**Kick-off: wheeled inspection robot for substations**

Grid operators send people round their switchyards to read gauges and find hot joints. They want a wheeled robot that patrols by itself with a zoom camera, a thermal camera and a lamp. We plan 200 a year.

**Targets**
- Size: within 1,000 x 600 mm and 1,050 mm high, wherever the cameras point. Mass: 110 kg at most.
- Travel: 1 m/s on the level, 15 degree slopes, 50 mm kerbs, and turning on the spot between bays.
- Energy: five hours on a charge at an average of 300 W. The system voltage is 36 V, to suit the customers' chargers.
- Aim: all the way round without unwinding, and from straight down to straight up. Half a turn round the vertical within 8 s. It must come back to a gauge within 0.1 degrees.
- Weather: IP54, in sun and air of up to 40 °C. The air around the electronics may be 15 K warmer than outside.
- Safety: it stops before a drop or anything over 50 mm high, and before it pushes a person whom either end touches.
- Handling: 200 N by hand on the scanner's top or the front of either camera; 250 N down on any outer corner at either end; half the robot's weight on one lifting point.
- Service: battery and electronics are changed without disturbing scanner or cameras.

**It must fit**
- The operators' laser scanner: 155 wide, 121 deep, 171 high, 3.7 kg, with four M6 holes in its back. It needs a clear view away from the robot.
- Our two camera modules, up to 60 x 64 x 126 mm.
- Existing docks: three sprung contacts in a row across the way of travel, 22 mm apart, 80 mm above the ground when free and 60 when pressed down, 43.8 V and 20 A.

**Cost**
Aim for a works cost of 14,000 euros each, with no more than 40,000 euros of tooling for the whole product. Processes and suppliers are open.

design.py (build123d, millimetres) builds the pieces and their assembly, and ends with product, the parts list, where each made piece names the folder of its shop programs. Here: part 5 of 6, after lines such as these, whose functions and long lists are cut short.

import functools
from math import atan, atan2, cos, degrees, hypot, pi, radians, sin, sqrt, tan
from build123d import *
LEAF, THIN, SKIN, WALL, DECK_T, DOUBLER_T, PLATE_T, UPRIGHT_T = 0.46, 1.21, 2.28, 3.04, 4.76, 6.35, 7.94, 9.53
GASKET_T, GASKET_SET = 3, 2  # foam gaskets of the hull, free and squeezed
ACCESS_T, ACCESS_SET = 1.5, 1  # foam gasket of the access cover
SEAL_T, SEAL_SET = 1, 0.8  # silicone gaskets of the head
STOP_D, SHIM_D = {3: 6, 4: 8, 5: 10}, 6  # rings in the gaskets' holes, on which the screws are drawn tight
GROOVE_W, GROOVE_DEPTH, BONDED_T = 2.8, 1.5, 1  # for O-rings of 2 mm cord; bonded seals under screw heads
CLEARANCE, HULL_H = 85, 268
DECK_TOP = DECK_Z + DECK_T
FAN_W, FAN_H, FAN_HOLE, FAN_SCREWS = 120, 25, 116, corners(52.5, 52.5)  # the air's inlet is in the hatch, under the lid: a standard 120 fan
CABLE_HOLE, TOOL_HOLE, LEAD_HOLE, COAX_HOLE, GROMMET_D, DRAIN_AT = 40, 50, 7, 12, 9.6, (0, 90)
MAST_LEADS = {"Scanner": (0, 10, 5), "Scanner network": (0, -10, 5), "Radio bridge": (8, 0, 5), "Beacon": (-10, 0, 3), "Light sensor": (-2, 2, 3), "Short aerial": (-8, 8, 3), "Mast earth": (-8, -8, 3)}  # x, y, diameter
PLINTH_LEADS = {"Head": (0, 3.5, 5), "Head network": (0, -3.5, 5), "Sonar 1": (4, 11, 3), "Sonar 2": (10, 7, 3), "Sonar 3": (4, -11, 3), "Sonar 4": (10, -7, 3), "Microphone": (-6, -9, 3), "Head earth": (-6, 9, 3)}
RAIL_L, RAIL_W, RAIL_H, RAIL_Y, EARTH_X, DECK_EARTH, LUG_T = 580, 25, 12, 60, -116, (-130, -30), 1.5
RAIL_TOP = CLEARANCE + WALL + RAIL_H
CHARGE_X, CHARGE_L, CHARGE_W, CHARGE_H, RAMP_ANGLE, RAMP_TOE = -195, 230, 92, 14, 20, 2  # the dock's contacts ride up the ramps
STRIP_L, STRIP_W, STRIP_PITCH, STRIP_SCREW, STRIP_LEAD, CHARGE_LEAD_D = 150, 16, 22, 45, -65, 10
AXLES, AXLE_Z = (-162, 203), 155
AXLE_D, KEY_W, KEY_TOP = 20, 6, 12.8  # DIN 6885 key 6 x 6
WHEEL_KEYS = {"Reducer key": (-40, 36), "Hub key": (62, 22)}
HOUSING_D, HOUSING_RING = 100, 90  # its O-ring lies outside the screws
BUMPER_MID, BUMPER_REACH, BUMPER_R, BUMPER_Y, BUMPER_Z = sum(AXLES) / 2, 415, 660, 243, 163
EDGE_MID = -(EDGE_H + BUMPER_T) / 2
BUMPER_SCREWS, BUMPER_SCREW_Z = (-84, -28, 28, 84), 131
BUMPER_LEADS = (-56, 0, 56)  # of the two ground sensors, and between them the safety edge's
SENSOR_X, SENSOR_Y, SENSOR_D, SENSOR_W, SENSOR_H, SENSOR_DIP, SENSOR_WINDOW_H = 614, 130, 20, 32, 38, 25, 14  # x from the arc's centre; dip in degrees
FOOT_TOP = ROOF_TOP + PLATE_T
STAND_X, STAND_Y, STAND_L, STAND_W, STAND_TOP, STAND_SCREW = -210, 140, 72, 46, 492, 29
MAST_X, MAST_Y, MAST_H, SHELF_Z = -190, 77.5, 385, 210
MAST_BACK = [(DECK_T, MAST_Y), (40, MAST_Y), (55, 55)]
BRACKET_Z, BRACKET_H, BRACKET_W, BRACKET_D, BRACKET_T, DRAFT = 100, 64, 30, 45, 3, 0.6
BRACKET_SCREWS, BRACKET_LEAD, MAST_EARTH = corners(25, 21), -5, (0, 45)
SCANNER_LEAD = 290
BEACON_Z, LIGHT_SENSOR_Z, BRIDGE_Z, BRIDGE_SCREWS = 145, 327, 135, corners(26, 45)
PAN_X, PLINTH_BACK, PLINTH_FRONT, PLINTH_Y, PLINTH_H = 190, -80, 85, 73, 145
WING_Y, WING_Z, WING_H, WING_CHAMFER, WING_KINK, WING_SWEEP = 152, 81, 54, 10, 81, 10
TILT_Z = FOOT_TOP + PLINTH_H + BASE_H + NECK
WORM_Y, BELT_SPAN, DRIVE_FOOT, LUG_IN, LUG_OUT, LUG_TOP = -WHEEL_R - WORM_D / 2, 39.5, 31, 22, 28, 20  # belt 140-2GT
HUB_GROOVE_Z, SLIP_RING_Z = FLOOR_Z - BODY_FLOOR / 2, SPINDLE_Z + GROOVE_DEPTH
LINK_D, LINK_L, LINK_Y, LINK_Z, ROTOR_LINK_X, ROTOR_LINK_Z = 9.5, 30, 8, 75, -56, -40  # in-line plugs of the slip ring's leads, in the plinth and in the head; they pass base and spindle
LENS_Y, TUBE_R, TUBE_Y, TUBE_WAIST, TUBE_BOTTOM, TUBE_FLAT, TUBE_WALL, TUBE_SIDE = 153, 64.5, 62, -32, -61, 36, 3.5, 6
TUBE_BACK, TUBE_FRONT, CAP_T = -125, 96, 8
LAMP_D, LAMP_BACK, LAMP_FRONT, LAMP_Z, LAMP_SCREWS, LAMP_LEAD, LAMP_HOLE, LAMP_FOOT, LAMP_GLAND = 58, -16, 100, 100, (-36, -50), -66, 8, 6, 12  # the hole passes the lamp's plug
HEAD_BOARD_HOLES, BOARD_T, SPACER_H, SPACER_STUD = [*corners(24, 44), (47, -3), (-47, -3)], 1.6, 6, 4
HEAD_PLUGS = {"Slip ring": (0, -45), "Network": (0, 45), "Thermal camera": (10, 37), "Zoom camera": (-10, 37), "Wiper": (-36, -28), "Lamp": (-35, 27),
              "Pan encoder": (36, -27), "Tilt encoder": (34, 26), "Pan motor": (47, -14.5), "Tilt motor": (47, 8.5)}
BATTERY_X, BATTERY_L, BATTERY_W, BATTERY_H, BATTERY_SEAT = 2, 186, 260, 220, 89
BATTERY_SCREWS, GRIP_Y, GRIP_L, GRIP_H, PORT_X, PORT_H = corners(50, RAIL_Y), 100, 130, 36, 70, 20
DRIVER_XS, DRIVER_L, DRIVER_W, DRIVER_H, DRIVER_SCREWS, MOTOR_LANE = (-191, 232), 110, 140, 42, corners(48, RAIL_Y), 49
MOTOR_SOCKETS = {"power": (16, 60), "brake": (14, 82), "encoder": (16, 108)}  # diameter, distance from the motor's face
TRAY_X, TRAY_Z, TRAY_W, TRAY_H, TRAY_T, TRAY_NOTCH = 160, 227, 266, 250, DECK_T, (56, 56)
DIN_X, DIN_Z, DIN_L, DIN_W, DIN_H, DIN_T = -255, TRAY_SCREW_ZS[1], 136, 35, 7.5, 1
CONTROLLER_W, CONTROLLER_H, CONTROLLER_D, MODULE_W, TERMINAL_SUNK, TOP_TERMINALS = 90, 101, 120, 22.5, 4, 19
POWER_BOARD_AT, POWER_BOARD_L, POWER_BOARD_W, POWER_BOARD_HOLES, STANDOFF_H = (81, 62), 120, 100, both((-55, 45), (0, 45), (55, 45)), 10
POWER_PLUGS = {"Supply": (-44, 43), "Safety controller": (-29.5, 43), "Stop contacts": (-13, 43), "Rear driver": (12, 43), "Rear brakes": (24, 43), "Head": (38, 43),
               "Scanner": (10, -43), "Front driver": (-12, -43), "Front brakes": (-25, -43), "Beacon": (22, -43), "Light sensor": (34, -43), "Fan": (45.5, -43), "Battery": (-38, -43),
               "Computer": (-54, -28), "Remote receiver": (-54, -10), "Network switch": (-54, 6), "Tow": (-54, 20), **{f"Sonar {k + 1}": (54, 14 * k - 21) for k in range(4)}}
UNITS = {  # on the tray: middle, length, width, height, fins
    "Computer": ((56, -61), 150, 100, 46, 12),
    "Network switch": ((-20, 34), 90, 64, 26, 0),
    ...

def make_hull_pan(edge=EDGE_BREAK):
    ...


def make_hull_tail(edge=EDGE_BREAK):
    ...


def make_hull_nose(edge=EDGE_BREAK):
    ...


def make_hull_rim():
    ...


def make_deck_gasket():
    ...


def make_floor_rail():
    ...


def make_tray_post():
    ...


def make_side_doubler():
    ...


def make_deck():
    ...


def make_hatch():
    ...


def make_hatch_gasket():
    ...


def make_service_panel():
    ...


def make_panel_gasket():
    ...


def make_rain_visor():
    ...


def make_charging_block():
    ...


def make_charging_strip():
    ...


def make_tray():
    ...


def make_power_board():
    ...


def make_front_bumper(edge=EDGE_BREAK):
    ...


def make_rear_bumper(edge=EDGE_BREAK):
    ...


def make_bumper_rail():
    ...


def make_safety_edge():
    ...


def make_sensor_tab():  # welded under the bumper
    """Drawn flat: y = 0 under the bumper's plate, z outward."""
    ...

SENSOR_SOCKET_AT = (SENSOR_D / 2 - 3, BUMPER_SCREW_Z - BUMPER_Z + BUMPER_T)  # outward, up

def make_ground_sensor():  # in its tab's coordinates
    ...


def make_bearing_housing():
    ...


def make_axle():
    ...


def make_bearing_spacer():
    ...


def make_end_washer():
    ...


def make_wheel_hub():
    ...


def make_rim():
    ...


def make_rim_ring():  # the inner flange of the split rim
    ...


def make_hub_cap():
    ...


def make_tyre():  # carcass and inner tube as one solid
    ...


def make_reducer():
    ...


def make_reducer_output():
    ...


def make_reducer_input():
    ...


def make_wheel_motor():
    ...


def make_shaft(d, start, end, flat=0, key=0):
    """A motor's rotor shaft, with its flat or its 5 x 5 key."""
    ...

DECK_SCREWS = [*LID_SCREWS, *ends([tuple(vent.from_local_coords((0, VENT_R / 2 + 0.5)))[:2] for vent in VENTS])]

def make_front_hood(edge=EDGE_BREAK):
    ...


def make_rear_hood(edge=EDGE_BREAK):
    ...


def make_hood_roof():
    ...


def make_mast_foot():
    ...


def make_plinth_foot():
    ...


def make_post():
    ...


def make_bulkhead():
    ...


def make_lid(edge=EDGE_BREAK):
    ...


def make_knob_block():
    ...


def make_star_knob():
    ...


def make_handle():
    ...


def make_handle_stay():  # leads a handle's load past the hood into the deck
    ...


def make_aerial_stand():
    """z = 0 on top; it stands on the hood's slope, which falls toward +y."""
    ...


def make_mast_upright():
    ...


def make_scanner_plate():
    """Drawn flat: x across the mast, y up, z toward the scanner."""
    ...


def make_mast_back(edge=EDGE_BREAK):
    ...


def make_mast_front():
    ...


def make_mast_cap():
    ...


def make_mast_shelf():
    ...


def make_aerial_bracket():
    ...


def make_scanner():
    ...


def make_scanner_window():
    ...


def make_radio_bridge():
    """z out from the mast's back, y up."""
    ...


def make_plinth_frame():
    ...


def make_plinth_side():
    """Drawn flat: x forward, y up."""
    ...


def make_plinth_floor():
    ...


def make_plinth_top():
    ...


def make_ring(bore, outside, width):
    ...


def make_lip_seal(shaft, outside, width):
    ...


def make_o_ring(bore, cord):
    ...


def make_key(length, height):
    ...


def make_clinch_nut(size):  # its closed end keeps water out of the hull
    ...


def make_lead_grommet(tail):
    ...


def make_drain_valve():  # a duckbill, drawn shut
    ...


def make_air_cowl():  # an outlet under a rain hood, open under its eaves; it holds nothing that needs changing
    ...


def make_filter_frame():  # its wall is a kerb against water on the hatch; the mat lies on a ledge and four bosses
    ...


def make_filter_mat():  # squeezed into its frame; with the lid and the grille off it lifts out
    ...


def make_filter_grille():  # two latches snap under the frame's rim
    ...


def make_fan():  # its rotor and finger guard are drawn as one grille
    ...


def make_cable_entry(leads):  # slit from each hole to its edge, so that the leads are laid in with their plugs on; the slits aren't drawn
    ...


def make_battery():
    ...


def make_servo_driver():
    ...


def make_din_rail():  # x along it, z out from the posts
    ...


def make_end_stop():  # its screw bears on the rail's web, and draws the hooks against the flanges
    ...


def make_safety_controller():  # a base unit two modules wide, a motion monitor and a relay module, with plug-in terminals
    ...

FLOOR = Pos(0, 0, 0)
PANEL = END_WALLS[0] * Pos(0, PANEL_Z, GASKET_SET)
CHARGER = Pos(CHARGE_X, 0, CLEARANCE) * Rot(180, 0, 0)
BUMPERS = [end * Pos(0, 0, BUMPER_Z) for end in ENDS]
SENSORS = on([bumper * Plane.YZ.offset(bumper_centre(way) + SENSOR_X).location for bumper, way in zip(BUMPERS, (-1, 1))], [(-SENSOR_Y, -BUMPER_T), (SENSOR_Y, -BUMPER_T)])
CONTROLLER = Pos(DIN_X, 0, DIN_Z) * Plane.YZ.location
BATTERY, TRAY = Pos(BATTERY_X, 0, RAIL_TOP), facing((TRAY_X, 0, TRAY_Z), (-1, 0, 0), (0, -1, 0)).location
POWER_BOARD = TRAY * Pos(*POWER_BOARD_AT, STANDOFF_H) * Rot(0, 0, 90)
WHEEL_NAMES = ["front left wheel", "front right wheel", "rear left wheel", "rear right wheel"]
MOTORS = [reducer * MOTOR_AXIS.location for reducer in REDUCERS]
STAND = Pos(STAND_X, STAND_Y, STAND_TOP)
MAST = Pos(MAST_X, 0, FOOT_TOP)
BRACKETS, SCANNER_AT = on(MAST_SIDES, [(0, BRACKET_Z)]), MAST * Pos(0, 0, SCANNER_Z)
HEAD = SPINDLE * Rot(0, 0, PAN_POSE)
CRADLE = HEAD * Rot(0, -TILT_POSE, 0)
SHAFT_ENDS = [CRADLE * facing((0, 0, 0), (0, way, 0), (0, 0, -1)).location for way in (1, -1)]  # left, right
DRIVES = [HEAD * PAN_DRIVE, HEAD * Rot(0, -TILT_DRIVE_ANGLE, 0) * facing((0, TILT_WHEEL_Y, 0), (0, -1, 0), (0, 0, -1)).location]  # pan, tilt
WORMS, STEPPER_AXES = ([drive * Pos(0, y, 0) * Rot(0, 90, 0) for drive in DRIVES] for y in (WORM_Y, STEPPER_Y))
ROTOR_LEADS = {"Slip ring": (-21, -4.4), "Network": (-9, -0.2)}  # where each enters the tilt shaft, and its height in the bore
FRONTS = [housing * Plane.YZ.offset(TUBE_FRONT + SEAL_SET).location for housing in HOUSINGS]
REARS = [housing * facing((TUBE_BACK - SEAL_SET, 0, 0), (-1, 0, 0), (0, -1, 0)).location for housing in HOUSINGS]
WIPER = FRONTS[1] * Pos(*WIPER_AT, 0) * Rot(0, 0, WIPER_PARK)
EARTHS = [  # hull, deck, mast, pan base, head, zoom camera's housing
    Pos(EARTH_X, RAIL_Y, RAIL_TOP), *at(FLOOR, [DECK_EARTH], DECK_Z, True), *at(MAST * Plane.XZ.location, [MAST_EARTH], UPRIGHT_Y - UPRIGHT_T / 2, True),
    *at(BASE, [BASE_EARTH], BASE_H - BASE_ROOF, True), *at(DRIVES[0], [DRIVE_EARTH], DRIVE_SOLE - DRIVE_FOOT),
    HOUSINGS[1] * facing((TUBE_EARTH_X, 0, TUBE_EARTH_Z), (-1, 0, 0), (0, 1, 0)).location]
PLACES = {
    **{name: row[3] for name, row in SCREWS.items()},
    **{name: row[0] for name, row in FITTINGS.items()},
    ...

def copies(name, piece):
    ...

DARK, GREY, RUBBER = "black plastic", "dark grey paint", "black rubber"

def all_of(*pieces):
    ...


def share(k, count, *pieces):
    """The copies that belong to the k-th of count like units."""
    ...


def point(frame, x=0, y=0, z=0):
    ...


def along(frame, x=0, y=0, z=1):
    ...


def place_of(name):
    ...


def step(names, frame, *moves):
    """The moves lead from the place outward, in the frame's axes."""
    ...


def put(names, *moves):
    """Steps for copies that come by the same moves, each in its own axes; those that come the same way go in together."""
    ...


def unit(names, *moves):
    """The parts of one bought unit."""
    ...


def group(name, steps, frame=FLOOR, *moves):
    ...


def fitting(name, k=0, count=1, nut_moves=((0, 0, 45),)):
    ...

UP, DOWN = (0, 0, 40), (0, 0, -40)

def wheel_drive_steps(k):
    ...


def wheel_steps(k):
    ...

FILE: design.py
def worm_drive_steps(k):
    mine = lambda *pieces: share(k, 2, *pieces)
    return [*put(mine("Worm bracket")), *put(mine("Worm"), (0, 0, 70)), *unit(mine("Thrust bearing outer", "Thrust bearing inner")), *put(mine("Bearing retainer", "Retainer screw")),
            *unit(mine("Worm bearing outer", "Worm bearing inner")),
            *unit(mine("Stepper", "Stepper rotor"), (0, 0, -60)), *put(mine("Stepper screw")),
            # The endless belt doesn't pass the flanges of fitted pulleys: it is laid round both, they slide onto their shafts together, and it is then tensioned
            *group(f"pulleys {k + 1}", [*put(mine("Worm pulley", "Motor pulley")), {"put": mine("Belt"), "in_place": "wound"}], WORMS[k], UP),
            *put(mine("Worm washer", "Worm screw")), *put(mine("Set screw"), (0, 0, 15)),
            *put(mine("Encoder reader", "Reader screw"))]


def mesh_steps(k):
    """A worm drive is pinned, set into its wheel and screwed tight."""
    return [*put(share(k, 2, "Drive dowel")), *put(share(k, 2, "Jack screw"), (0, 0, 15)), *put(share(k, 2, "Drive screw seal", "Drive screw"))]


def earth(k):
    return put([f"Earth lug-{k}", f"Earth screw-{k}"], (0, 0, 15))


def bearing(axis, k, *moves):
    return unit([f"{axis} bearing outer-{k}", f"{axis} bearing inner-{k}"], *moves)


def housing_steps(k):
    """The thermal (0) or zoom (1) mount is locked on the tilt shaft in the open; its housing goes over the nut, and is then filled."""
    kind, mine = ("Thermal", "Zoom")[k], lambda *pieces: share(k, 2, *pieces)
    window = put("Thermal bezel") + put("Thermal window", DOWN) if k == 0 else [
        *put("Zoom window"), *put("Wiper O-ring", DOWN), *unit(all_of("Wiper servo", "Wiper shaft"), DOWN), *put("Servo screw"),
        *group("wiper", put("Wiper arm") + put("Wiper blade", DOWN), WIPER, UP), *put("Wiper screw")]
    pin, lug, rear = (put("Stop pin"), [], put(["Rear cap-1"])) if k == 0 else (
        [], earth(6), group("Zoom rear", put(["Rear cap-2"]) + put("Board spacer, Head board, Head board screw"), REARS[k], UP))
    return [
        *put(mine("Tilt seal")), *put(mine("Seal sleeve"), DOWN), *put([f"Thin key-{k + 3}"], (4, 0, 0), UP),
        *group(f"{kind} mount", [*put(mine("Camera mount", "Mount O-ring")), *put(mine("Sleeve O-ring"), DOWN), *pin], SHAFT_ENDS[k], UP), *put([f"Locknut-{k + 2}"]),
        *group(f"{kind} housing", [*put(f"{kind} tube"), *put(mine("Mount dowel")), *lug, *put(mine("Desiccant"), (0, 0, 2), (-100, 0, 0))], SHAFT_ENDS[k], UP),
        *put(mine("Mount screw seal", "Mount screw"), (0, 0, 140)), *put(mine("Mount plug")), *put([f"Cap gasket-{k + 1}", f"Cap gasket-{k + 3}", *mine("Cap stop")]),
        *group(f"{kind} front", [*put(f"{kind} cap"), *window, *put(mine("Camera sled"), DOWN), *put(mine("Sled screw"), (0, 0, 120)), *put(f"{kind} camera", (0, 70, 0)), *put(mine("Camera screw"))], FRONTS[k], (0, 0, 150)),
        *put(mine("Front cap screw")), *rear, *put(mine("Rear cap screw")),
    ]


def hood_steps(k, *more):
    """A hood with its handles, its foot plate (among the further steps) and its posts."""
    mine = lambda *pieces: share(k, 2, *pieces)
    return [*put(("Front hood", "Rear hood")[k]), *put(mine("Hood roof")), *put(mine("Handle stay"), DOWN), *put(mine("Handle", "Handle screw")), *more, *put(mine("Post"), DOWN), *put(mine("Foot screw"))]


HEAD_STEPS = [
    *put("Head shell, Side dowel"),
    *group("pan unit", [
        *put("Pan hub"), *put("Hub O-ring", DOWN), *bearing("Pan", 1, DOWN), *put("Pan spacer"), *bearing("Pan", 2), *put("Pan seal"), *put("Pan spindle", (0, 0, -80)), *put("Thrust ring"), *put(["Thin key-1"], (20, 0, 0)),
        *put(["Worm wheel-1", "Encoder ring-1", "Locknut-1"]), *unit(all_of("Slip ring", "Slip ring rotor"), (0, 0, -60))], HEAD, (0, 0, 30), (0, -110, 0)),
    *put("Hub screw seal, Pan hub screw"), *group("pan drive", worm_drive_steps(0) + earth(5), DRIVES[0], (0, -4, 0), (0, -6.3, 3.5), (110, 0, 0)), *mesh_steps(0), *put(["Breather-2"]),
    *put(["Side gasket-1"], DOWN), *put(["Side gasket-2"]), *put("Side stop"),
    *group("tilt unit", [
        *put("Tilt shaft"), *put(["Shaft bush-1", "Thin key-2"], (20, 0, 0)), *group("tilt wheel", put(["Worm wheel-2", "Encoder ring-2"]), SHAFT_ENDS[0], (0, 0, 100)), *put("Wheel spacer", (0, 0, 70)),
        *group("left side", put("Left side plate") + bearing("Tilt", 1, DOWN) + put("Tilt retainer, Tilt retainer screw"), SHAFT_ENDS[0], (0, 0, 60)),
        *group("tilt drive", worm_drive_steps(1), DRIVES[1], (0, -80, 0)), *mesh_steps(1)], HEAD, (0, 190, 0)),
    *put(share(0, 2, "Side screw")), *put(all_of("Head link")[::-1], (0, -100, 0)),
    *group("right side", [*put("Right side plate"), *put("Wave spring", DOWN), *bearing("Tilt", 2, DOWN)], HEAD, (0, -70, 0)),
    *put(share(1, 2, "Side screw")), *put("Access gasket, Access stop, Access cover, Access screw"), *housing_steps(0), *housing_steps(1),
    *put("Shield washer, Lamp bush"), *put("Thermal shield, Zoom shield", (0, 0, 80)), *put("Shield screw"), *unit(all_of("Lamp", "Lamp lens"), (0, 40, 0)), *put("Lamp screw"),
    *put("Slip ring O-ring", DOWN), *put("Spindle dowel"),
]
MAST_STEPS = [
    *put("Mast foot, Mast upright, Upright screw"), *earth(3), *put("Scanner plate, Scanner plate screw"),
    *group("front cover", [*put("Mast front, Mast shelf"), *fitting("Beacon")], MAST, (-120, 0, 0)),
    *group("scanner", unit(all_of("Scanner", "Scanner window")) + put("Bezel screw, Case screw"), MAST, (-60, 0, 0)), *put("Scanner screw"),
    *group("back cover", [*put("Mast back, Mast cap, Radio bridge, Bridge screw"), *fitting("Light sensor")], MAST, (80, 0, 0)), *put("Mast screw, Coax bush"),
    *[s for k in range(2) for s in group(f"aerial {k + 1}", put(share(k, 2, "Aerial bracket")) + fitting("Aerial", k, 2, [(0, 0, 14), (0, -40, 0)]), BRACKETS[k], UP)], *put("Bracket screw"),
]
FRONT_TOP_STEPS = hood_steps(
    0, *group("stand", put("Aerial stand") + fitting("Short aerial", nut_moves=[(0, 0, 100)]), STAND, UP), *put("Stand screw"), *group("mast", MAST_STEPS, FLOOR, UP))
REAR_TOP_STEPS = [  # the base is screwed down before the head stands over it, and the head from below, through the plinth
    *hood_steps(1, *fitting("Microphone"), *put("Plinth foot")), *put("Plinth dowel"),
    *group("plinth", [*put("Plinth floor"), *put("Plinth side", (0, 40, 0)), *put("Plinth top"), *put("Plinth frame"), *put("Left wing", (0, 40, 0)), *put("Right wing", (0, -40, 0)),
                      *put("Plinth front", (40, 0, 0)), *put("Sonar sleeve, Sonar, Base dowel")], FLOOR, UP),
    *put("Plinth screw", (0, 0, 160)), *group("base", put(["Pan base-1", "Breather-1"]) + earth(4), FLOOR, UP), *put("Base screw", (0, 0, 60)),
    *group("head", HEAD_STEPS, FLOOR, UP), *put("Spindle screw", (0, 0, 300)), *put("Base link", (-100, 0, 0)), *put("Plinth back, Plinth back screw", (0, 0, 20)),
]
TOP_STEPS = [
    *put("Deck, Bulkhead, Bulkhead screw, Knob block, Block screw, Air cowl, Cowl screw"), *earth(2),
    *group("front top", FRONT_TOP_STEPS, FLOOR, (0, 0, 100)), *group("rear top", REAR_TOP_STEPS, FLOOR, (0, 0, 100)),
    *put("Post screw seal, Post screw, Stay screw seal, Stay screw"), *put("Mast entry, Plinth entry", DOWN),
]
ORDER = [
    *put("Hull pan, Floor rail, Tray post"), *put("Hull nose, Hull tail", (60, 0, 0)), *put("Hull rim, Clinch nut"), step(all_of("Panel nut"), FLOOR, (29, 0, 0), (0, 0, 280)), *put("Lead grommet, Bumper grommet"), *put("Drain valve", DOWN),
    *group("charging pad", put("Charging block, Charging strip, Strip screw"), CHARGER, UP), *put("Rain visor", (40, 0, 0)), *put("Hull screw seal, Charging block screw, Visor screw"),
    *fitting("Stop button"), *fitting("Charging socket"),
    *put("Panel gasket, Panel stop"), *group("service panel", put("Service panel") + fitting("Key switch"), PANEL, UP), *put("Panel screw"),
    *put("Side doubler", (0, 0, -80)), *[s for k in range(4) for s in wheel_drive_steps(k)],
    *put("Servo driver", (0, 0, 140), (0, 0, 140)), *put("Driver screw"), *earth(1),
    *group("safety controller", [*put("DIN rail"), *put("Safety controller", (130, 0, 0)), *put(["End stop-1"], (-30, 0, 0)), *put(["End stop-2"], (30, 0, 0)), *put("End stop screw")],
           CONTROLLER, (0, 210, 0)), *put("DIN rail screw", (0, 0, 130)),
    *group("tray", [*put("Tray"), *put("Standoff", DOWN), *put(", ".join(UNITS)), *put("Unit screw", (0, 0, 60)), *put("Power board, Power board screw")], TRAY, (0, 270, 0)), *put("Tray screw", (0, 0, 70)),
    *put("Deck gasket, Deck stop"), *group("top", TOP_STEPS, FLOOR, UP), *[step([name], FLOOR, (0, 0, 80), (x, y, 0)) for name, (x, y) in zip(all_of("Deck screw"), DECK_SCREWS)],
    *put("Battery", (0, 0, 305), (0, -400, 0)), *put("Battery screw", (0, 0, 320), (0, -400, 0)),
    *put("Hatch gasket, Hatch stop"), *group("hatch", [*put("Hatch, Filter frame"), *put("Fan", DOWN), *put("Fan screw")], FLOOR, UP), *put("Hatch screw, Filter mat, Filter grille"),
    *put("Lid", (0, 0, 39), (0, -420, 0)), *put("Star knob"),
    *[s for k, side in enumerate(("Front", "Rear")) for s in group(f"{side} bumper", [
        *put(f"{side} bumper"), *put(share(k, 2, "Bumper rail"), DOWN), *put(share(k, 2, "Sensor tab"), (0, -40, 0)), *put(share(k, 2, "Safety edge"), (40, 0, 0)), *put(share(k, 2, "Edge screw"), (0, 0, 15)),
        *put(share(k, 2, "Ground sensor"), (0, -40, 0)), *put(share(k, 2, "Sensor screw"))], BUMPERS[k], (40, 0, 0))],
    *put("Bumper screw"), *[s for k in range(4) for s in wheel_steps(k)],
]

WELDS = [  # TIG
    ("Hull pan-1", all_of("Floor rail", "Hull nose", "Hull tail", "Hull rim")), ("Hull rim-1", all_of("Hull nose", "Hull tail")), *[(f"Floor rail-{k + 1}", all_of("Tray post")[k::2]) for k in range(2)],
    ("Front bumper-1", share(0, 2, "Bumper rail", "Sensor tab")), ("Rear bumper-1", share(1, 2, "Bumper rail", "Sensor tab")), ("Front hood-1", ["Hood roof-1"]), ("Rear hood-1", ["Hood roof-2"]),
    ("Mast back-1", ["Mast cap-1"]), ("Mast front-1", ["Mast shelf-1"]),
    *[(side, all_of("Plinth floor", "Plinth top")) for side in all_of("Plinth side")], ("Plinth side-1", ["Right wing-1"]), ("Plinth side-2", ["Left wing-1"]),
    *[(end, all_of("Plinth floor", "Plinth top", "Plinth side", "Left wing", "Right wing")) for end in ("Plinth frame-1", "Plinth front-1")],
]
PRESSED = [  # the blind nuts are clinched: the sheet flows into an undercut behind a serrated ring, and neither is drawn
    ("Hull nose-1", share(0, 2, "Clinch nut") + all_of("Panel nut")), ("Hull tail-1", share(1, 2, "Clinch nut")), ("Tray-1", all_of("Standoff")), ("Zoom tube-1", ["Lamp bush-1"]),
    *[(f"Mast upright-{k}", [f"Coax bush-{k}"]) for k in (1, 2)],
    *[(f"Bearing housing-{k + 1}", share(k, 4, "Wheel bearing outer", "Wheel seal")) for k in range(4)],
    *[(f"Axle-{k + 1}", share(k, 4, "Wheel bearing inner")) for k in range(4)], *[(f"Rim-{k + 1}", [f"Hub cap-{k + 1}"]) for k in range(4)],
    ("Pan hub-1", all_of("Pan bearing outer", "Pan seal")), ("Tilt shaft-1", ["Shaft bush-1"]),
    ("Left side plate-1", ["Tilt bearing outer-1", "Tilt seal-1", *share(1, 2, "Drive dowel")]), ("Right side plate-1", ["Tilt seal-2"]),
    *[(f"Worm bracket-{k}", [f"Thrust bearing outer-{k}"]) for k in (1, 2)], *[(f"Sonar sleeve-{k + 1}", [f"Sonar-{k + 1}"]) for k in range(4)],
    ("Plinth foot-1", all_of("Plinth dowel")), ("Plinth top-1", all_of("Base dowel")), ("Pan spindle-1", ["Spindle dowel-1"]), ("Head shell-1", all_of("Side dowel") + share(0, 2, "Drive dowel")),
    ("Filter frame-1", ["Filter mat-1"]), ("Thermal tube-1", ["Mount dowel-1"]), ("Zoom tube-1", ["Mount dowel-2"]), ("Camera mount-1", ["Stop pin-1"]),
]
GLUED = [("Zoom cap-1", ["Zoom window-1"]), ("Thermal bezel-1", ["Thermal cap-1", "Thermal window-1"]), ("Hull rim-1", all_of("Deck stop")),
         ("Thermal tube-1", ["Desiccant-1"]), ("Zoom tube-1", ["Desiccant-2"]), *[(f"Worm wheel-{k}", [f"Encoder ring-{k}"]) for k in (1, 2)]]
SNAPPED = [("Plinth front-1", all_of("Sonar sleeve")), ("Deck-1", all_of("Mast entry", "Plinth entry")), ("Wiper arm-1", ["Wiper blade-1"]),
           ("Hull pan-1", all_of("Lead grommet", "Drain valve")), ("Hull nose-1", share(0, 2, "Bumper grommet")), ("Hull tail-1", share(1, 2, "Bumper grommet")), ("Filter frame-1", ["Filter grille-1"])]

AXES = ("pan", "tilt")
BODIES = {
    "chassis": [],
    **{name: share(k, 4, "Axle", "Wheel bearing inner", "Bearing spacer", "Reducer key", "Hub key", "Reducer output", "Wheel hub", "End washer", "Axle screw",
                   "Rim", "Tyre", "Rim ring", "Ring screw", "Wheel screw", "Hub cap") for k, name in enumerate(WHEEL_NAMES)},
    **{f"{name} rotor": share(k, 4, "Wheel rotor", "Reducer input") for k, name in enumerate(WHEEL_NAMES)},
    # The slip ring's rotor is turned by its own leads
    "head": ["Earth lug-5", "Earth screw-5", "Breather-2", *all_of(
        "Head shell", "Pan hub", "Pan hub screw", "Pan bearing outer", "Tilt bearing outer", "Wave spring", "Pan seal", "Tilt seal", "Head link", "Slip ring rotor", "Side gasket", "Left side plate", "Right side plate", "Side screw", "Side dowel",
        "Worm bracket", "Drive screw", "Drive dowel", "Jack screw", "Worm bearing outer", "Thrust bearing outer", "Bearing retainer", "Retainer screw", "Stepper", "Stepper screw", "Belt",
        "Encoder reader", "Reader screw", "Access gasket", "Access cover", "Access screw", "Access stop", "Side stop", "Hub O-ring", "Hub screw seal", "Drive screw seal", "Tilt retainer", "Tilt retainer screw")],
    **{f"{axis} worm": [*share(k, 2, "Worm", "Worm bearing inner", "Thrust bearing inner", "Worm washer", "Worm screw", "Worm pulley"), f"Set screw-{2 * k + 1}"] for k, axis in enumerate(AXES)},
    **{f"{axis} rotor": [*share(k, 2, "Stepper rotor", "Motor pulley"), f"Set screw-{2 * k + 2}"] for k, axis in enumerate(AXES)},
    "cameras": [*all_of("Thin key")[1:], *all_of("Locknut")[1:], "Worm wheel-2", "Encoder ring-2", "Earth lug-6", "Earth screw-6", *all_of(
        "Tilt shaft", "Tilt bearing inner", "Shaft bush", "Wheel spacer", "Seal sleeve", "Camera mount", "Mount screw", "Thermal tube", "Zoom tube", "Cap gasket", "Rear cap", "Thermal cap", "Zoom cap", "Front cap screw", "Rear cap screw",
        "Thermal bezel", "Thermal window", "Zoom window", "Camera sled", "Sled screw", "Thermal camera", "Zoom camera", "Camera screw", "Thermal shield", "Zoom shield", "Shield washer", "Shield screw",
        "Lamp bush", "Lamp", "Lamp lens", "Lamp screw", "Wiper servo", "Servo screw", "Cap stop", "Sleeve O-ring", "Mount O-ring", "Wiper O-ring", "Desiccant",
        "Mount screw seal", "Mount plug", "Mount dowel", "Stop pin", "Board spacer", "Head board", "Head board screw")],
    "wiper": all_of("Wiper shaft", "Wiper arm", "Wiper blade", "Wiper screw"),
}


def hinge(name, parent, child, frame, way=None, **more):
    return {"name": name, "type": "hinge", "on": parent, "moves": child, "at": point(frame), "axis": way or along(frame), **more}


# ======== Wiring
# The leads are made up with their keyed plugs, bundled, and tied to the tray, the posts and the uprights; none lies over the battery but its own and the fan's. Ties and the units' own plugs aren't drawn
# The tilt shaft's leads are a loom that stays in the shaft: they are drawn in on the bench with bare crimped contacts, sheathed in spiral wrap, and their housings are then clicked on.
# Board, motors, encoders and slip ring unplug from it. The slip ring's leads end on both sides in in-line plugs that pass the base's hole and the spindle's bore one after the other
def run(d, corners, body="chassis", frame=FLOOR):
    """A cable's points along straight runs, its corners rounded to 3.5 diameters."""
    spots = [Vector(point(frame, *corner)) for corner in corners]
    ways = [(b - a).normalized() for a, b in zip(spots, spots[1:])]
    through = [(spots[0], ways[0])]
    for corner, before, after in zip(spots[1:], ways, ways[1:]):
        reach = 3.5 * d * tan(radians(before.get_angle(after)) / 2)
        through += [(corner - before * reach, before), (corner + after * reach, after)] if reach > 0.05 else []
    return [[body, [round(v, 2) for v in spot], [round(v, 3) for v in way]] for spot, way in [*through, (spots[-1], ways[-1])]]


def cable(d, *corners, finish=RUBBER, body="chassis", frame=FLOOR):
    return {"d": d, "finish": finish, "through": run(d, corners, body, frame)}


def behind(name, depth, free):
    """The back of a fitting, and a point straight behind it."""
    return [point(place_of(name), z=-depth), point(place_of(name), z=-depth - free)]


def plug(name, lane):
    """From a plug of the power board out to a lane in front of the tray."""
    x, y, z = point(POWER_BOARD, *POWER_PLUGS[name], BOARD_T)
    return [(x, y, z), (lane, y, z)]


def socket(name, dy, lane, dz=0):
    """From a lane into the face of a unit on the tray."""
    (u, v), length, width, height, fins = UNITS[name]
    x, y, z = point(TRAY, u - dy, v + dz, TRAY_T + height - (0 if fins else 4))
    return [(lane, y, z), (x, y, z)]


def port(way, y, up, free):
    """From the battery's rear (1) or front (-1) sockets, straight out."""
    x, z = BATTERY_X + way * PORT_X, RAIL_TOP + BATTERY_H + up
    return [(x, y, z), (x + way * free, y, z)]


def past_battery(way, z, y, side=None, cross=None):
    """Forward along one side of the battery, and in again ahead of it."""
    side, cross = way * (side or SIDE_LANE), cross or CROSS_LANE
    return [(BATTERY_X + BATTERY_L / 2, side, z), (cross, side, z), (cross, y, z)]


def to_controller(way, z, side=None):
    """Past the battery, into the face of the safety controller."""
    y = way * 1.5 * MODULE_W
    return [*past_battery(way, z, y, side), (DIN_X + CONTROLLER_D - TERMINAL_SUNK, y, z)]


def onto_controller(y):
    """Down into the terminals on top of the safety controller."""
    return riser(DIN_X + TOP_TERMINALS, y, OVER_CONTROLLER, DIN_Z + CONTROLLER_H / 2 - TERMINAL_SUNK)


def to_front_driver(way, z, y, dx, side=None):
    """Past the battery, down beside the safety controller, and in beneath it."""
    low = RAIL_TOP + DRIVER_H + 23
    return [*past_battery(way, z, y, side, DROP_LANE), (DROP_LANE, y, low), *driver(0, dx, 0, 23)]


def from_rear(way, y, z):
    """From the tail's wall, round the rear motor, to the safety controller."""
    return [(END_LANE, y, z), (262, way * WALL_LANE, z), *to_controller(way, z, WALL_LANE)]


def from_edge(way):
    """From the front (-1) or rear (1) safety edge in through the hull's end."""
    x, z = BUMPER_MID + way * BUMPER_REACH, BUMPER_Z + EDGE_MID
    return [(x, 0, z), (x - way * 22, 0, z), (x - way * 50, 0, BUMPER_SCREW_Z), (way * END_LANE, 0, BUMPER_SCREW_Z)]


def from_sensor(k):
    """From a ground sensor's inner socket in through the hull's end."""
    x, y, z = point(SENSORS[k], (-1) ** k * (SENSOR_W / 2 + 6), *SENSOR_SOCKET_AT[::-1])
    lane = y / abs(y) * BUMPER_LEADS[-1]
    return [(x, y, z), (x, lane, z), (x / abs(x) * END_LANE, lane, z)]


def key(y, z):
    """A terminal of the key switch, and a point behind it."""
    x, middle_y, middle_z = point(place_of("Key switch-1"), z=-28)
    return [(x, middle_y + y, middle_z + z), (KEY_LANE, middle_y + y, middle_z + z)]


def motor_socket(k, name, free, up=0):
    """A wheel motor's socket, and a point straight before it."""
    return [point(MOTORS[k], 0, -42 - far, -MOTOR_SOCKETS[name][1] - up) for far in (0, free)]


def lug(k, x, y, frame=FLOOR):
    """The rim of an earth lug, and a point beside it."""
    out, seat = Vector(x, y).normalized(), frame.inverse() * EARTHS[k - 1]
    return [point(seat, 4 * out.X, 4 * out.Y, LUG_T), point(seat, x, y, LUG_T + 3)]


def driver(k, dx, y, free=30):
    return [(DRIVER_XS[k] + dx, y, RAIL_TOP + DRIVER_H + free), (DRIVER_XS[k] + dx, y, RAIL_TOP + DRIVER_H)]


def riser(x, y, low, high):
    return [(x, y, low), (x, y, high)]

def lead(name, low, high):
    """Up through its place in a cable entry of the deck."""
    x, y, d = (MAST_LEADS | PLINTH_LEADS)[name]
    return riser(x + (MAST_X if name in MAST_LEADS else PAN_X), y, low, high)


def to_plinth(name, lane, z):
    """From a lane, through the tray's notch to a point below its hole in the deck."""
    x, y, d = PLINTH_LEADS[name]
    return [(lane, y, z), (PAN_X + x, y, z)]


def to_mast(name, z):
    x, y, d = MAST_LEADS[name]
    return [*past_battery(-1, z, y), (MAST_X + x, y, z)]


def motor_cables(k):
    end, side, free = 2 * (k // 2) - 1, 2 * (k % 2) - 1, abs(motor_socket(k, "power", 0)[0][1]) - MOTOR_LANE
    dx = AXLES[k // 2] - DRIVER_XS[k // 2]
    return [cable(7, *motor_socket(k, "power", free), driver(k // 2, dx, MOTOR_LANE * side)[1], finish=ORANGE),
            cable(5, *motor_socket(k, "encoder", 20), *driver(k // 2, dx + 45 * end, MOTOR_LANE * side, 135), finish=GREEN)]


def to_board(name, x, z):
    """In a slack loop to a plug of the head board, so that the zoom housing's rear cap comes off with its board."""
    u, v = HEAD_PLUGS[name]
    far, near = 0.6 * x - LENS_Y, BOARD_FACE + 22
    return [(x, SHAFT_EXIT, z), (x, far, z), (near, far, v), (near, u - LENS_Y, v), (BOARD_FACE, u - LENS_Y, v)]


def tilt_cable(d, start, x, y, z, *end, finish=RUBBER):
    """Once loosely round the tilt shaft, in at its window at y, and along its bore at x, z into the zoom housing."""
    r = TILT_LOOP - x
    fixed = run(d, [*start, (-r, y, r), (r, y, r), (r, y, 8 - r), (20, y, 8 - r)], "head", HEAD)
    return {"d": d, "finish": finish, "through": fixed + run(d, [(x, y, -19), (x, y, z), (x, SHAFT_EXIT, z), *end], "cameras", CRADLE)}


def rotor_cables(name, side, loop, finish=RUBBER):
    """From the slip ring's rotor to its in-line plug, and from there to the head board."""
    y, z = ROTOR_LEADS[name]
    inlet, ahead, outlet, behind_it = [(ROTOR_LINK_X + x, y, ROTOR_LINK_Z) for x in (LINK_L / 2, LINK_L, -LINK_L / 2, -42)]
    return [cable(4, (0, side, ROTOR_TOP), (0, side, ROTOR_LINK_Z), ahead, inlet, finish=finish, body="head", frame=HEAD), board_cable(4, name, [outlet, behind_it], 0, y, z, loop, finish)]


def stator_cables(name, *corners, finish=RUBBER):
    """Up the plinth to its in-line plug, and from there to the slip ring."""
    y, z = PLINTH_LEADS[name][1], FOOT_TOP + LINK_Z
    lane = y / abs(y) * LINK_Y
    return [cable(5, *corners, (PAN_X, y, OVER_FOOT), *riser(PAN_X, lane, z - 22, z - LINK_L / 2), finish=finish),
            cable(5, *riser(PAN_X, lane, z + LINK_L / 2, z + 22), *riser(PAN_X, y, z + 45, SLIP_Z), finish=finish)]


def board_cable(d, name, start, x, y, z, loop, finish=RUBBER):
    return tilt_cable(d, start, x, y, z, *to_board(name, loop, z), finish=finish)


def housing_cable(d, name, *corners, finish=RUBBER):
    u, v = HEAD_PLUGS[name]
    return cable(d, (BOARD_FACE, u - LENS_Y, v), *corners, finish=finish, body="cameras", frame=CRADLE)


def leaving(frame, spot, way, free):
    """A socket in the head, and a point straight before it."""
    return [point(HEAD.inverse() * frame, *(Vector(spot) + Vector(way) * far)) for far in (0, free)]


RED, ORANGE, YELLOW, GREEN, NETWORK, EARTHING = "red rubber", "orange rubber", "yellow rubber", "green rubber", "blue rubber", "#9acd32 rubber"
WALL_LANE, DROP_LANE, END_LANE, KEY_LANE, OVER_CONTROLLER = 156, -105, 294, -279, DIN_Z + CONTROLLER_H / 2 + 18
SIDE_LANE, CROSS_LANE, OVER_DECK, OVER_FOOT, TILT_LOOP, SHAFT_EXIT = 148, -116, DECK_TOP + 26, FOOT_TOP + 30, 44, -122.5
BOARD_FACE, CAP_FACE, ROTOR_TOP = TUBE_BACK - SEAL_SET + SPACER_H + BOARD_T, TUBE_FRONT + SEAL_SET, SLIP_RING_Z + 48.1
SLIP_Z, SCANNER_PLUG_Z, BRIDGE_X = TILT_Z + SLIP_RING_Z, FOOT_TOP + SCANNER_LEAD, MAST_X + MAST_BACK[-1][0]

# Rails
#   36 V, 60 A: battery -> 60 A fuse -> contactor -> both servo drivers (10 mm2, red; back in black), and 15 A fuse -> converter (2.5 mm2)
#   0 V:        bonded to the hull at one point. Green and yellow leads on toothed lugs bond the deck, the mast, the pan base and, over two ways of the slip ring, the head and the camera housings
#   24 V, 10 A: converter, enabled by the key switch -> power board -> computer, network switch (PoE to the radio bridge), scanner, safety controller and through it the ground sensors,
#               the drivers' logic, fan, beacon, light sensor, and through the slip ring (2 A) the head board, cameras and lamp
#   24 V brakes, 3 A: power board -> a contact of the safety controller -> a diode on the power board -> the four brakes, on leads of their own that pass no driver
#   24 V tow, 1.2 A:  a pendant with its own pack, fuse and hold-to-run button, plugged into the charging socket -> the key's tow contact -> a second diode -> the same brakes
#   24 V motion, 2 A: power board -> a contact of the safety controller -> power board -> a way of its own in the slip ring -> both stepper drivers and the wiper's regulator
#   12 V, 3 A:  power board -> ultrasonic sensors; head board -> both cameras
#   5 V, 1 A:   each board -> its controller; power board -> remote receiver; head board -> encoders; computer -> inertial unit and microphone
#   Charging, 43.8 V 20 A: three strips (plus, pilot, minus; the leads are soldered on) or the socket, over 2.5 mm2 each -> the battery's port, fused at 25 A,
#               whose protection board keeps them dead until the pilot answers
# Loads and inputs
#   Wheel motors: one driver channel each (25 A peak), orange cables; their encoders: green cables; their brakes: a lead to each axle, and a link across it
#   Pan and tilt steppers: the head board's two A4988 (1.2 A); pan and tilt encoders: its SSI inputs, all through the tilt shaft; wiper and lamp: its outputs
#   Fan: blows filtered air from under the lid onto the battery, and past tray and drives out of both cowls. A mat of 290 cm2 and the cowls take 63 Pa at 73 m3/h, where they meet the fan's curve:
#        24.5 W/K, and 3.5 through the walls, hold 127 W inside and 110 W of sun to 8.5 K over the air outside, or 11 K with a clogged mat. Its lead has slack to lift the hatch and unplug it
#   Scanner, radio bridge and computer: Ethernet, blue cables; cameras: Ethernet in the head's network lead; drivers, battery, safety controller, power board and head board: RS-485
#   Ultrasonic sensors, light sensor and remote receiver: inputs of the power board; aerials: coaxial leads to the bridge and the receiver
# Stopping: the stop button, each safety edge and each ground sensor have an input of their own on the safety controller, which tells the computer which one has tripped.
#   A yellow lead to each driver carries safe torque off and an enable for each direction, and brings both encoders back, so that the controller sees each wheel's speed and direction
#   Ground sensors: they watch the hull's and the wheels' whole width for a drop, or a thing over 50 high, out to 500 ahead. It, or the stop button, has the drivers ramp down: 280 from 1.2 m/s.
#     After 0.4 s the contacts open the contactor's coil, the brakes' rail and the motion rail, whatever the computer does
#   Safety edges: they guard creeping, and cut torque and brakes at once: 9 from 0.15 m/s, of the edge's 11 of travel
#   Backing off: while an edge or ground sensor is tripped, only the direction away from it is enabled, at 0.15 m/s; a wheel that turns toward it or faster opens all contacts
#   Limits: 0.15 m/s both ways until a safety-rated laser scanner guards the +x end. From then on, over 0.15 m/s only toward +x, with level ground before the sensors and 1.5 m free before the ultrasonic ones: 1.2 m/s on the level, 0.5 m/s and 0.3 m/s2 on slopes
#   Towing: with the key at tow the converter is off and the contactor open; the brakes lift while the pendant's button is held, and need no battery, fuse, converter or driver of the robot
CABLES = [
    # Power
    cable(6, *port(1, 36, 13, 30), *socket("Main fuse", -12, 104), finish=RED),
    cable(6, (141, 104, 319), (141, 104, 299), finish=RED),
    cable(6, (116, 77, 286), (116, 52, 286), (116, 18, 304), (215, 18, 304), *driver(1, -17, 0, 60), finish=RED),
    cable(6, (126, 131, 284), (126, WALL_LANE, 284), *to_front_driver(1, 284, 68, 18, WALL_LANE), finish=RED),
    cable(6, *port(1, 10, 6, 30), (135, 12, 312), (230, 12, 312), *driver(1, -2, 0, 60)),
    cable(6, *port(1, 23, 6, 39), (111, 70, 310), (111, WALL_LANE, 310), *to_front_driver(1, 310, 56, 33, WALL_LANE)),
    cable(4, (143, 131, 333), (143, 147, 333), (143, 147, 165), (143, 131, 165), finish=RED),
    cable(4, *port(1, 42, 12, 27), (99, 42, 150), *socket("Converter", -4, 99, 3)),
    cable(5, *plug("Supply", 124), (116, 30, 222), *socket("Converter", -21, 101, 22), finish=RED),
    *[cable(4, (CHARGE_X + STRIP_LEAD, y, CLEARANCE - CHARGE_H + WALL), (CHARGE_X + STRIP_LEAD, y, 152), (-225, y or -11, 152), (-101, y or -11, 152), *port(-1, y or -11, 8, 33)[::-1], finish=colour)
      for y, colour in ((STRIP_PITCH, RED), (0, NETWORK), (-STRIP_PITCH, RUBBER))],
    *[cable(4, *[point(place_of("Charging socket-1"), 7 * k, 0, z) for z in (-30, -48)], (-200, -36 + 6 * k, 334 + 5 * k), *port(-1, -36 + 6 * k, 14, 70)[::-1], finish=colour)
      for k, colour in ((1, RED), (0, NETWORK), (-1, RUBBER))],
    *[c for k in range(4) for c in motor_cables(k)],
    # Brakes and towing
    cable(3, *plug("Front brakes", 124), *past_battery(-1, 264, -76), (-138, -56, 280), *motor_socket(0, "brake", 18, 3)[::-1]),
    cable(3, *plug("Rear brakes", 134), (134, -16, 308), (AXLES[1] - 16, -16, 308), *motor_socket(2, "brake", 18, 3)[::-1]),
    *[cable(3, motor_socket(k, "brake", 0, -4.5)[0], motor_socket(k + 1, "brake", 0, -4.5)[0]) for k in (0, 2)],
    cable(3, *[point(place_of("Charging socket-1"), 0, 7, z) for z in (-30, -44)], (KEY_LANE, -66, 270), *key(-4, 4)[::-1]),
    cable(3, *key(-4, -4), (KEY_LANE, -74, 196), *past_battery(-1, 196, -74)[::-1], (120, -120, 226), *plug("Tow", 120)[::-1]),
    # Earth
    cable(3, *socket("Converter", 20, 110, -20)[::-1], *past_battery(1, 127, 110), *lug(1, 0, 14)[::-1], finish=EARTHING),
    cable(3, *lug(1, -11, 8), (-127, 68, 345), *lug(2, 0, -14)[::-1], finish=EARTHING),
    cable(3, *lug(2, -14, 0), *lead("Mast earth", 345, OVER_FOOT), *lug(3, -14, 0)[::-1], finish=EARTHING),
    cable(3, *lug(2, 0, 14), *past_battery(-1, 346, -70)[::-1], (116, -110, 346), *to_plinth("Head earth", 116, 346), lead("Head earth", 0, OVER_FOOT)[1], (PAN_X - 14, 9, FOOT_TOP + LINK_Z - 20),
          (PAN_X - 10, 9, SLIP_Z - 44), *lug(4, 14, 5)[::-1], finish=EARTHING),
    cable(2, *lug(4, 0, 14), (PAN_X - 5, 0, SLIP_Z - 36), (PAN_X - 5, 0, SLIP_Z), finish=EARTHING),
    # Tray
    cable(4, *plug("Front driver", 124), *to_front_driver(-1, 273, -36, -32)),
    cable(4, *plug("Rear driver", 128), (128, -8, 302), (265, -8, 302), *driver(1, 33, 0, 80)),
    cable(3, *plug("Battery", 104), (104, -60, 300), *port(1, -30, 12, 32)[::-1]),
    cable(3, *plug("Fan", 128), (128, -124, 356), (90, -70, 356), (90, 40, 356), (FAN_W / 2, 40, 356)),
    cable(4, *plug("Computer", 128), (128, -109, 216)),
    cable(3, *plug("Network switch", 117), *socket("Network switch", -34, 117)),
    cable(3, *plug("Remote receiver", 101), *socket("Remote receiver", -5, 101)),
    cable(3, (122, 19, 135), *socket("Inertial unit", 0, 122)),
    cable(5, (130, 0, 216), (130, 0, 229), finish=NETWORK),
    # Stop circuit
    cable(4, *plug("Safety controller", 130), (130, -120, 246), *to_controller(-1, 246)),
    cable(4, *plug("Stop contacts", 115), (115, -120, 256), *to_controller(-1, 256), finish=RED),
    cable(3, (130, 104, 243), (130, 104, 218), *to_controller(1, 218)),
    cable(4, *behind("Stop button-1", 42, 18), *onto_controller(34), finish=RED),
    cable(3, *key(4, 4), (KEY_LANE, -34, OVER_CONTROLLER), *onto_controller(-34)),
    cable(3, *socket("Converter", 14, 110, 22)[::-1], *past_battery(1, 196, 74), (KEY_LANE, 74, 196), *key(4, -4)[::-1]),
    cable(4, *from_edge(-1), (-END_LANE, 0, OVER_CONTROLLER), *onto_controller(0)),
    cable(4, *from_edge(1), *from_rear(1, 0, 250)),
    *[cable(4, *from_sensor(k), *riser(-END_LANE, y, 185, OVER_CONTROLLER), *onto_controller(y)) for k, y in ((0, 20), (1, -20))],
    *[cable(4, *from_sensor(k), *from_rear(way, way * BUMPER_LEADS[-1], 238)) for k, way in ((2, -1), (3, 1))],
    cable(4, *driver(0, -10, 0, DIN_Z - CONTROLLER_H / 2 + TERMINAL_SUNK - RAIL_TOP - DRIVER_H), finish=YELLOW),
    cable(4, *driver(1, 16, 0, 228 - RAIL_TOP - DRIVER_H)[::-1], *from_rear(1, 40, 228), finish=YELLOW),
    # Mast
    cable(5, *plug("Scanner", 124), *to_mast("Scanner", 299), lead("Scanner", 0, OVER_FOOT)[1], *riser(-158, 14, 640, SCANNER_PLUG_Z), (MAST_X + 12, 14, SCANNER_PLUG_Z)),
    cable(5, *socket("Network switch", -22, 110)[::-1], (110, -110, 290), *to_mast("Scanner network", 290), lead("Scanner network", 0, OVER_FOOT)[1],
          *riser(-158, -14, 640, SCANNER_PLUG_Z), (MAST_X + 12, -14, SCANNER_PLUG_Z), finish=NETWORK),
    cable(5, *socket("Network switch", -10, 100)[::-1], (100, -110, 282), *to_mast("Radio bridge", 282), lead("Radio bridge", 0, FOOT_TOP + BRIDGE_Z - 8)[1], (BRIDGE_X - 8, 0, FOOT_TOP + BRIDGE_Z - 8), finish=NETWORK),
    cable(3, *plug("Beacon", 124), *to_mast("Beacon", 311), lead("Beacon", 0, FOOT_TOP + BEACON_Z)[1], behind("Beacon-1", 30, 0)[0]),
    cable(3, *plug("Light sensor", 124), *to_mast("Light sensor", 323), lead("Light sensor", 0, 600)[1], (-168, 0, 650), *behind("Light sensor-1", 14, 19)[::-1]),
    *[cable(3, (BRIDGE_X, 11 * way, FOOT_TOP + BRIDGE_Z + 7), (-155, 11 * way, FOOT_TOP + BRIDGE_Z + 7), (MAST_X + BRACKET_LEAD, 42 * way, FOOT_TOP + BRACKET_Z - 10), *behind(f"Aerial-{k + 1}", 12, 30)[::-1])
      for k, way in enumerate((-1, 1))],
    cable(3, *behind("Short aerial-1", 12, STAND_TOP - 12 - OVER_DECK), *lead("Short aerial", OVER_DECK, 330), *past_battery(1, 330, 8)[::-1], (101, 110, 236), *socket("Remote receiver", 5, 101)),
    # Plinth
    *stator_cables("Head", *plug("Head", 128), *to_plinth("Head", 128, 327)),
    *stator_cables("Head network", *socket("Network switch", 4, 108)[::-1], (108, -3.5, 290), *to_plinth("Head network", 108, 320), finish=NETWORK),
    *[cable(3, *plug(f"Sonar {k + 1}", 120 + 4 * k), *to_plinth(f"Sonar {k + 1}", 120 + 4 * k, 342 - 3.5 * k), lead(f"Sonar {k + 1}", 0, OVER_FOOT)[1],
            (222, 4 * PLINTH_LEADS[f"Sonar {k + 1}"][1], FOOT_TOP + WING_Z - 8 * (k % 2)), *behind(f"Sonar-{k + 1}", 22, 19)[::-1]) for k in range(4)],
    cable(3, *behind("Microphone-1", 14, 12), (195, -85, OVER_DECK), lead("Microphone", OVER_DECK, 0)[0], *to_plinth("Microphone", 120, 314)[::-1], (120, -28, 216)),
    # Head
    *rotor_cables("Slip ring", -2, -58),
    *rotor_cables("Network", 2, -52, NETWORK),
    board_cable(3, "Pan motor", leaving(PLACES["Stepper"][0], (-25, 0, -34), (-1, 0, 0), 26), 3.8, -20, -2.3, -46),
    board_cable(3, "Tilt motor", leaving(PLACES["Stepper"][1], (-25, 0, -34), (-1, 0, 0), 20), -3.8, -20, -2.3, -42),
    board_cable(2.5, "Pan encoder", leaving(DRIVES[0], (15, -34, LUG_TOP + 4), (0, 0, 1), 20), 3.8, -14, 0.8, -38),
    board_cable(2.5, "Tilt encoder", leaving(DRIVES[1], (15, -38, LUG_TOP + 4), (0, 0, 1), 16), -3.8, -14, 0.8, -34),
    cable(2, (3, 0, ROTOR_TOP), (3.5, 0, -50), (3.5, 40, -54), (-30, 56, -70), (-72, 48, -88), *lug(5, -8, 0, HEAD)[::-1], finish=EARTHING, body="head", frame=HEAD),
    tilt_cable(2, [*lug(5, 0, -8, HEAD), (-92, 24, -50), (-92, -9, -46)], 3.8, -9, 3.3, (-38, SHAFT_EXIT, 15), (-90, 20 - LENS_Y, 52), *lug(6, 16, 0, CRADLE)[::-1], finish=EARTHING),
    cable(3.5, (CAP_FACE - 120, LENS_Y, 0), (-70, LENS_Y, 0), (-70, 120, 4.2), (0, 120, 4.2), (0, SHAFT_EXIT, 4.2), *to_board("Thermal camera", -64, 4.2), body="cameras", frame=CRADLE),
    housing_cable(3.5, "Zoom camera", (-102, -LENS_Y - 10, 37), (-102, -LENS_Y - 10, -20), (-70, -LENS_Y, -20), (-50, -LENS_Y, 0), (CAP_FACE - 127, -LENS_Y, 0)),
    housing_cable(2, "Wiper", (-95, -LENS_Y - 36, -28), (-85, -199, 12), (-55, -199, -17), (CAP_FACE - 26, -199, -17)),
    housing_cable(2.5, "Lamp", (-98, -LENS_Y - 35, 27), (-80, -LENS_Y - 40, -20), (LAMP_LEAD, -LENS_Y, 30), (LAMP_LEAD, -LENS_Y, LAMP_Z), (LAMP_BACK - LAMP_GLAND, -LENS_Y, LAMP_Z)),
]


if __name__ == "__main__":
    assembly = Compound(children=[
        *copies("Hull pan", make_hull_pan()),  # Hull pan
        *copies("Hull nose", make_hull_nose()),  # Hull nose
        *copies("Hull tail", make_hull_tail()),  # Hull tail
        *copies("Hull rim", make_hull_rim()),  # Hull rim
        *copies("Floor rail", make_floor_rail()),  # Floor rail
        *copies("Tray post", make_tray_post()),  # Tray post
        *copies("Drain valve", make_drain_valve()),  # Drain valve
        *copies("Clinch nut", make_clinch_nut(6)),  # Clinch nut
        *copies("Side doubler", make_side_doubler()),  # Side doubler
        *copies("Panel nut", make_clinch_nut(4)),  # Panel nut
        *copies("Earth lug", make_ring(4.3, 8, LUG_T)),  # Earth lug
        *copies("Lead grommet", make_lead_grommet(1.5)),  # Lead grommet
        *copies("Bumper grommet", make_lead_grommet(8)),  # Bumper grommet
        *copies("Hull screw seal", make_ring(4.2, 7, BONDED_T)),  # Hull screw seal
        *copies("Housing screw seal", make_ring(6.2, 11, BONDED_T)),  # Housing screw seal
        *copies("Hub screw seal", make_ring(4.2, 7, BONDED_T)),  # Hub screw seal
        *copies("Drive screw seal", make_ring(4.2, 7, BONDED_T)),  # Drive screw seal
        *copies("Mount screw seal", make_ring(4.2, 7, BONDED_T)),  # Mount screw seal
        *copies("Stay screw seal", make_ring(5.2, 9, BONDED_T)),  # Stay screw seal
        *copies("Post screw seal", make_ring(6.2, 11, BONDED_T)),  # Post screw seal
        *copies("Panel stop", make_ring(4.3, STOP_D[4], GASKET_SET)),  # Panel stop
        *copies("Deck stop", make_ring(5.3, STOP_D[5], GASKET_SET)),  # Deck stop
        *copies("Hatch stop", make_ring(4.3, STOP_D[4], GASKET_SET)),  # Hatch stop
        *copies("Access stop", make_ring(3.2, STOP_D[3], ACCESS_SET)),  # Access stop
        *copies("Side stop", make_ring(4.2, SHIM_D, SEAL_SET)),  # Side stop
        *copies("Cap stop", make_ring(4.2, SHIM_D, SEAL_SET)),  # Cap stop
        *copies("Charging block", make_charging_block()),  # Charging block
        *copies("Charging strip", make_charging_strip()),  # Charging strip
        *copies("Panel gasket", make_panel_gasket()),  # Panel gasket
        *copies("Service panel", make_service_panel()),  # Service panel
        *copies("Rain visor", make_rain_visor()),  # Rain visor
        *copies("Front bumper", make_front_bumper()),  # Front bumper
        *copies("Rear bumper", make_rear_bumper()),  # Rear bumper
        *copies("Bumper rail", make_bumper_rail()),  # Bumper rail
        *copies("Safety edge", make_safety_edge()),  # Safety edge
        *copies("Sensor tab", make_sensor_tab()),  # Sensor tab
        *copies("Ground sensor", make_ground_sensor()),  # Ground sensor
        *copies("DIN rail", make_din_rail()),  # DIN rail
        *copies("Safety controller", make_safety_controller()),  # Safety controller
        *copies("End stop", make_end_stop()),  # End stop
        *copies("Servo driver", make_servo_driver()),  # Servo driver
        *copies("Battery", make_battery()),  # Battery
        *copies("Tray", make_tray()),  # Tray
        *copies("Standoff", make_ring(3, 4.2, STANDOFF_H)),  # Standoff
        *copies("Power board", make_power_board()),  # Power board
        *copies("Bearing housing", make_bearing_housing()),  # Bearing housing
        *copies("Housing O-ring", make_o_ring(HOUSING_RING, 2)),  # Housing O-ring
        *copies("Wheel seal", make_lip_seal(30, 47, 7)),  # Wheel seal
        *copies("Wheel bearing outer", make_ring(29.2, 47, 14)),  # Wheel bearing outer
        *copies("Wheel bearing inner", make_ring(AXLE_D, 28.6, 14)),  # Wheel bearing inner
        *copies("Axle", make_axle()),  # Axle
        *copies("Bearing spacer", make_bearing_spacer()),  # Bearing spacer
        *copies("Wheel hub", make_wheel_hub()),  # Wheel hub
        *copies("End washer", make_end_washer()),  # End washer
        *copies("Reducer key", make_key(WHEEL_KEYS["Reducer key"][1], 6)),  # Reducer key
        *copies("Hub key", make_key(WHEEL_KEYS["Hub key"][1], 6)),  # Hub key
        *copies("Rim", make_rim()),  # Rim
        *copies("Tyre", make_tyre()),  # Tyre
        *copies("Rim ring", make_rim_ring()),  # Rim ring
        *copies("Hub cap", make_hub_cap()),  # Hub cap
        *copies("Reducer", make_reducer()),  # Reducer
        *copies("Reducer output", make_reducer_output()),  # Reducer output
        *copies("Reducer input", make_reducer_input()),  # Reducer input
        *copies("Wheel motor", make_wheel_motor()),  # Wheel motor
        *copies("Wheel rotor", make_shaft(14, -59.9, 30, key=20)),  # Wheel rotor
        *copies("Deck gasket", make_deck_gasket()),  # Deck gasket
        *copies("Deck", make_deck()),  # Deck
        *copies("Mast entry", make_cable_entry(MAST_LEADS)),  # Mast entry
        *copies("Plinth entry", make_cable_entry(PLINTH_LEADS)),  # Plinth entry
        *copies("Air cowl", make_air_cowl()),  # Air cowl
        *copies("Filter frame", make_filter_frame()),  # Filter frame
        *copies("Filter mat", make_filter_mat()),  # Filter mat
        *copies("Filter grille", make_filter_grille()),  # Filter grille
        *copies("Fan", make_fan()),  # Fan
        *copies("Hatch gasket", make_hatch_gasket()),  # Hatch gasket
        *copies("Hatch", make_hatch()),  # Hatch
        *copies("Post", make_post()),  # Post
        *copies("Bulkhead", make_bulkhead()),  # Bulkhead
        *copies("Knob block", make_knob_block()),  # Knob block
        *copies("Lid", make_lid()),  # Lid
        *copies("Star knob", make_star_knob()),  # Star knob
        *copies("Front hood", make_front_hood()),  # Front hood
        *copies("Rear hood", make_rear_hood()),  # Rear hood
        *copies("Hood roof", make_hood_roof()),  # Hood roof
        *copies("Handle", make_handle()),  # Handle
        *copies("Aerial stand", make_aerial_stand()),  # Aerial stand
        *copies("Handle stay", make_handle_stay()),  # Handle stay
        *copies("Mast foot", make_mast_foot()),  # Mast foot
        *copies("Plinth foot", make_plinth_foot()),  # Plinth foot
        *copies("Mast upright", make_mast_upright()),  # Mast upright
        *copies("Scanner plate", make_scanner_plate()),  # Scanner plate
        *copies("Scanner", make_scanner()),  # Scanner
        *copies("Scanner window", make_scanner_window()),  # Scanner window
        *copies("Mast back", make_mast_back()),  # Mast back
        *copies("Mast cap", make_mast_cap()),  # Mast cap
        *copies("Mast front", make_mast_front()),  # Mast front
        *copies("Mast shelf", make_mast_shelf()),  # Mast shelf
        *copies("Coax bush", make_ring(10, COAX_HOLE + 0.3, SKIN + UPRIGHT_T)),  # Coax bush
        *copies("Aerial bracket", make_aerial_bracket()),  # Aerial bracket
        *copies("Radio bridge", make_radio_bridge()),  # Radio bridge
        *copies("Plinth floor", make_plinth_floor()),  # Plinth floor
        *copies("Plinth top", make_plinth_top()),  # Plinth top
        *copies("Plinth side", make_plinth_side()),  # Plinth side
        *copies("Plinth frame", make_plinth_frame()),  # Plinth frame
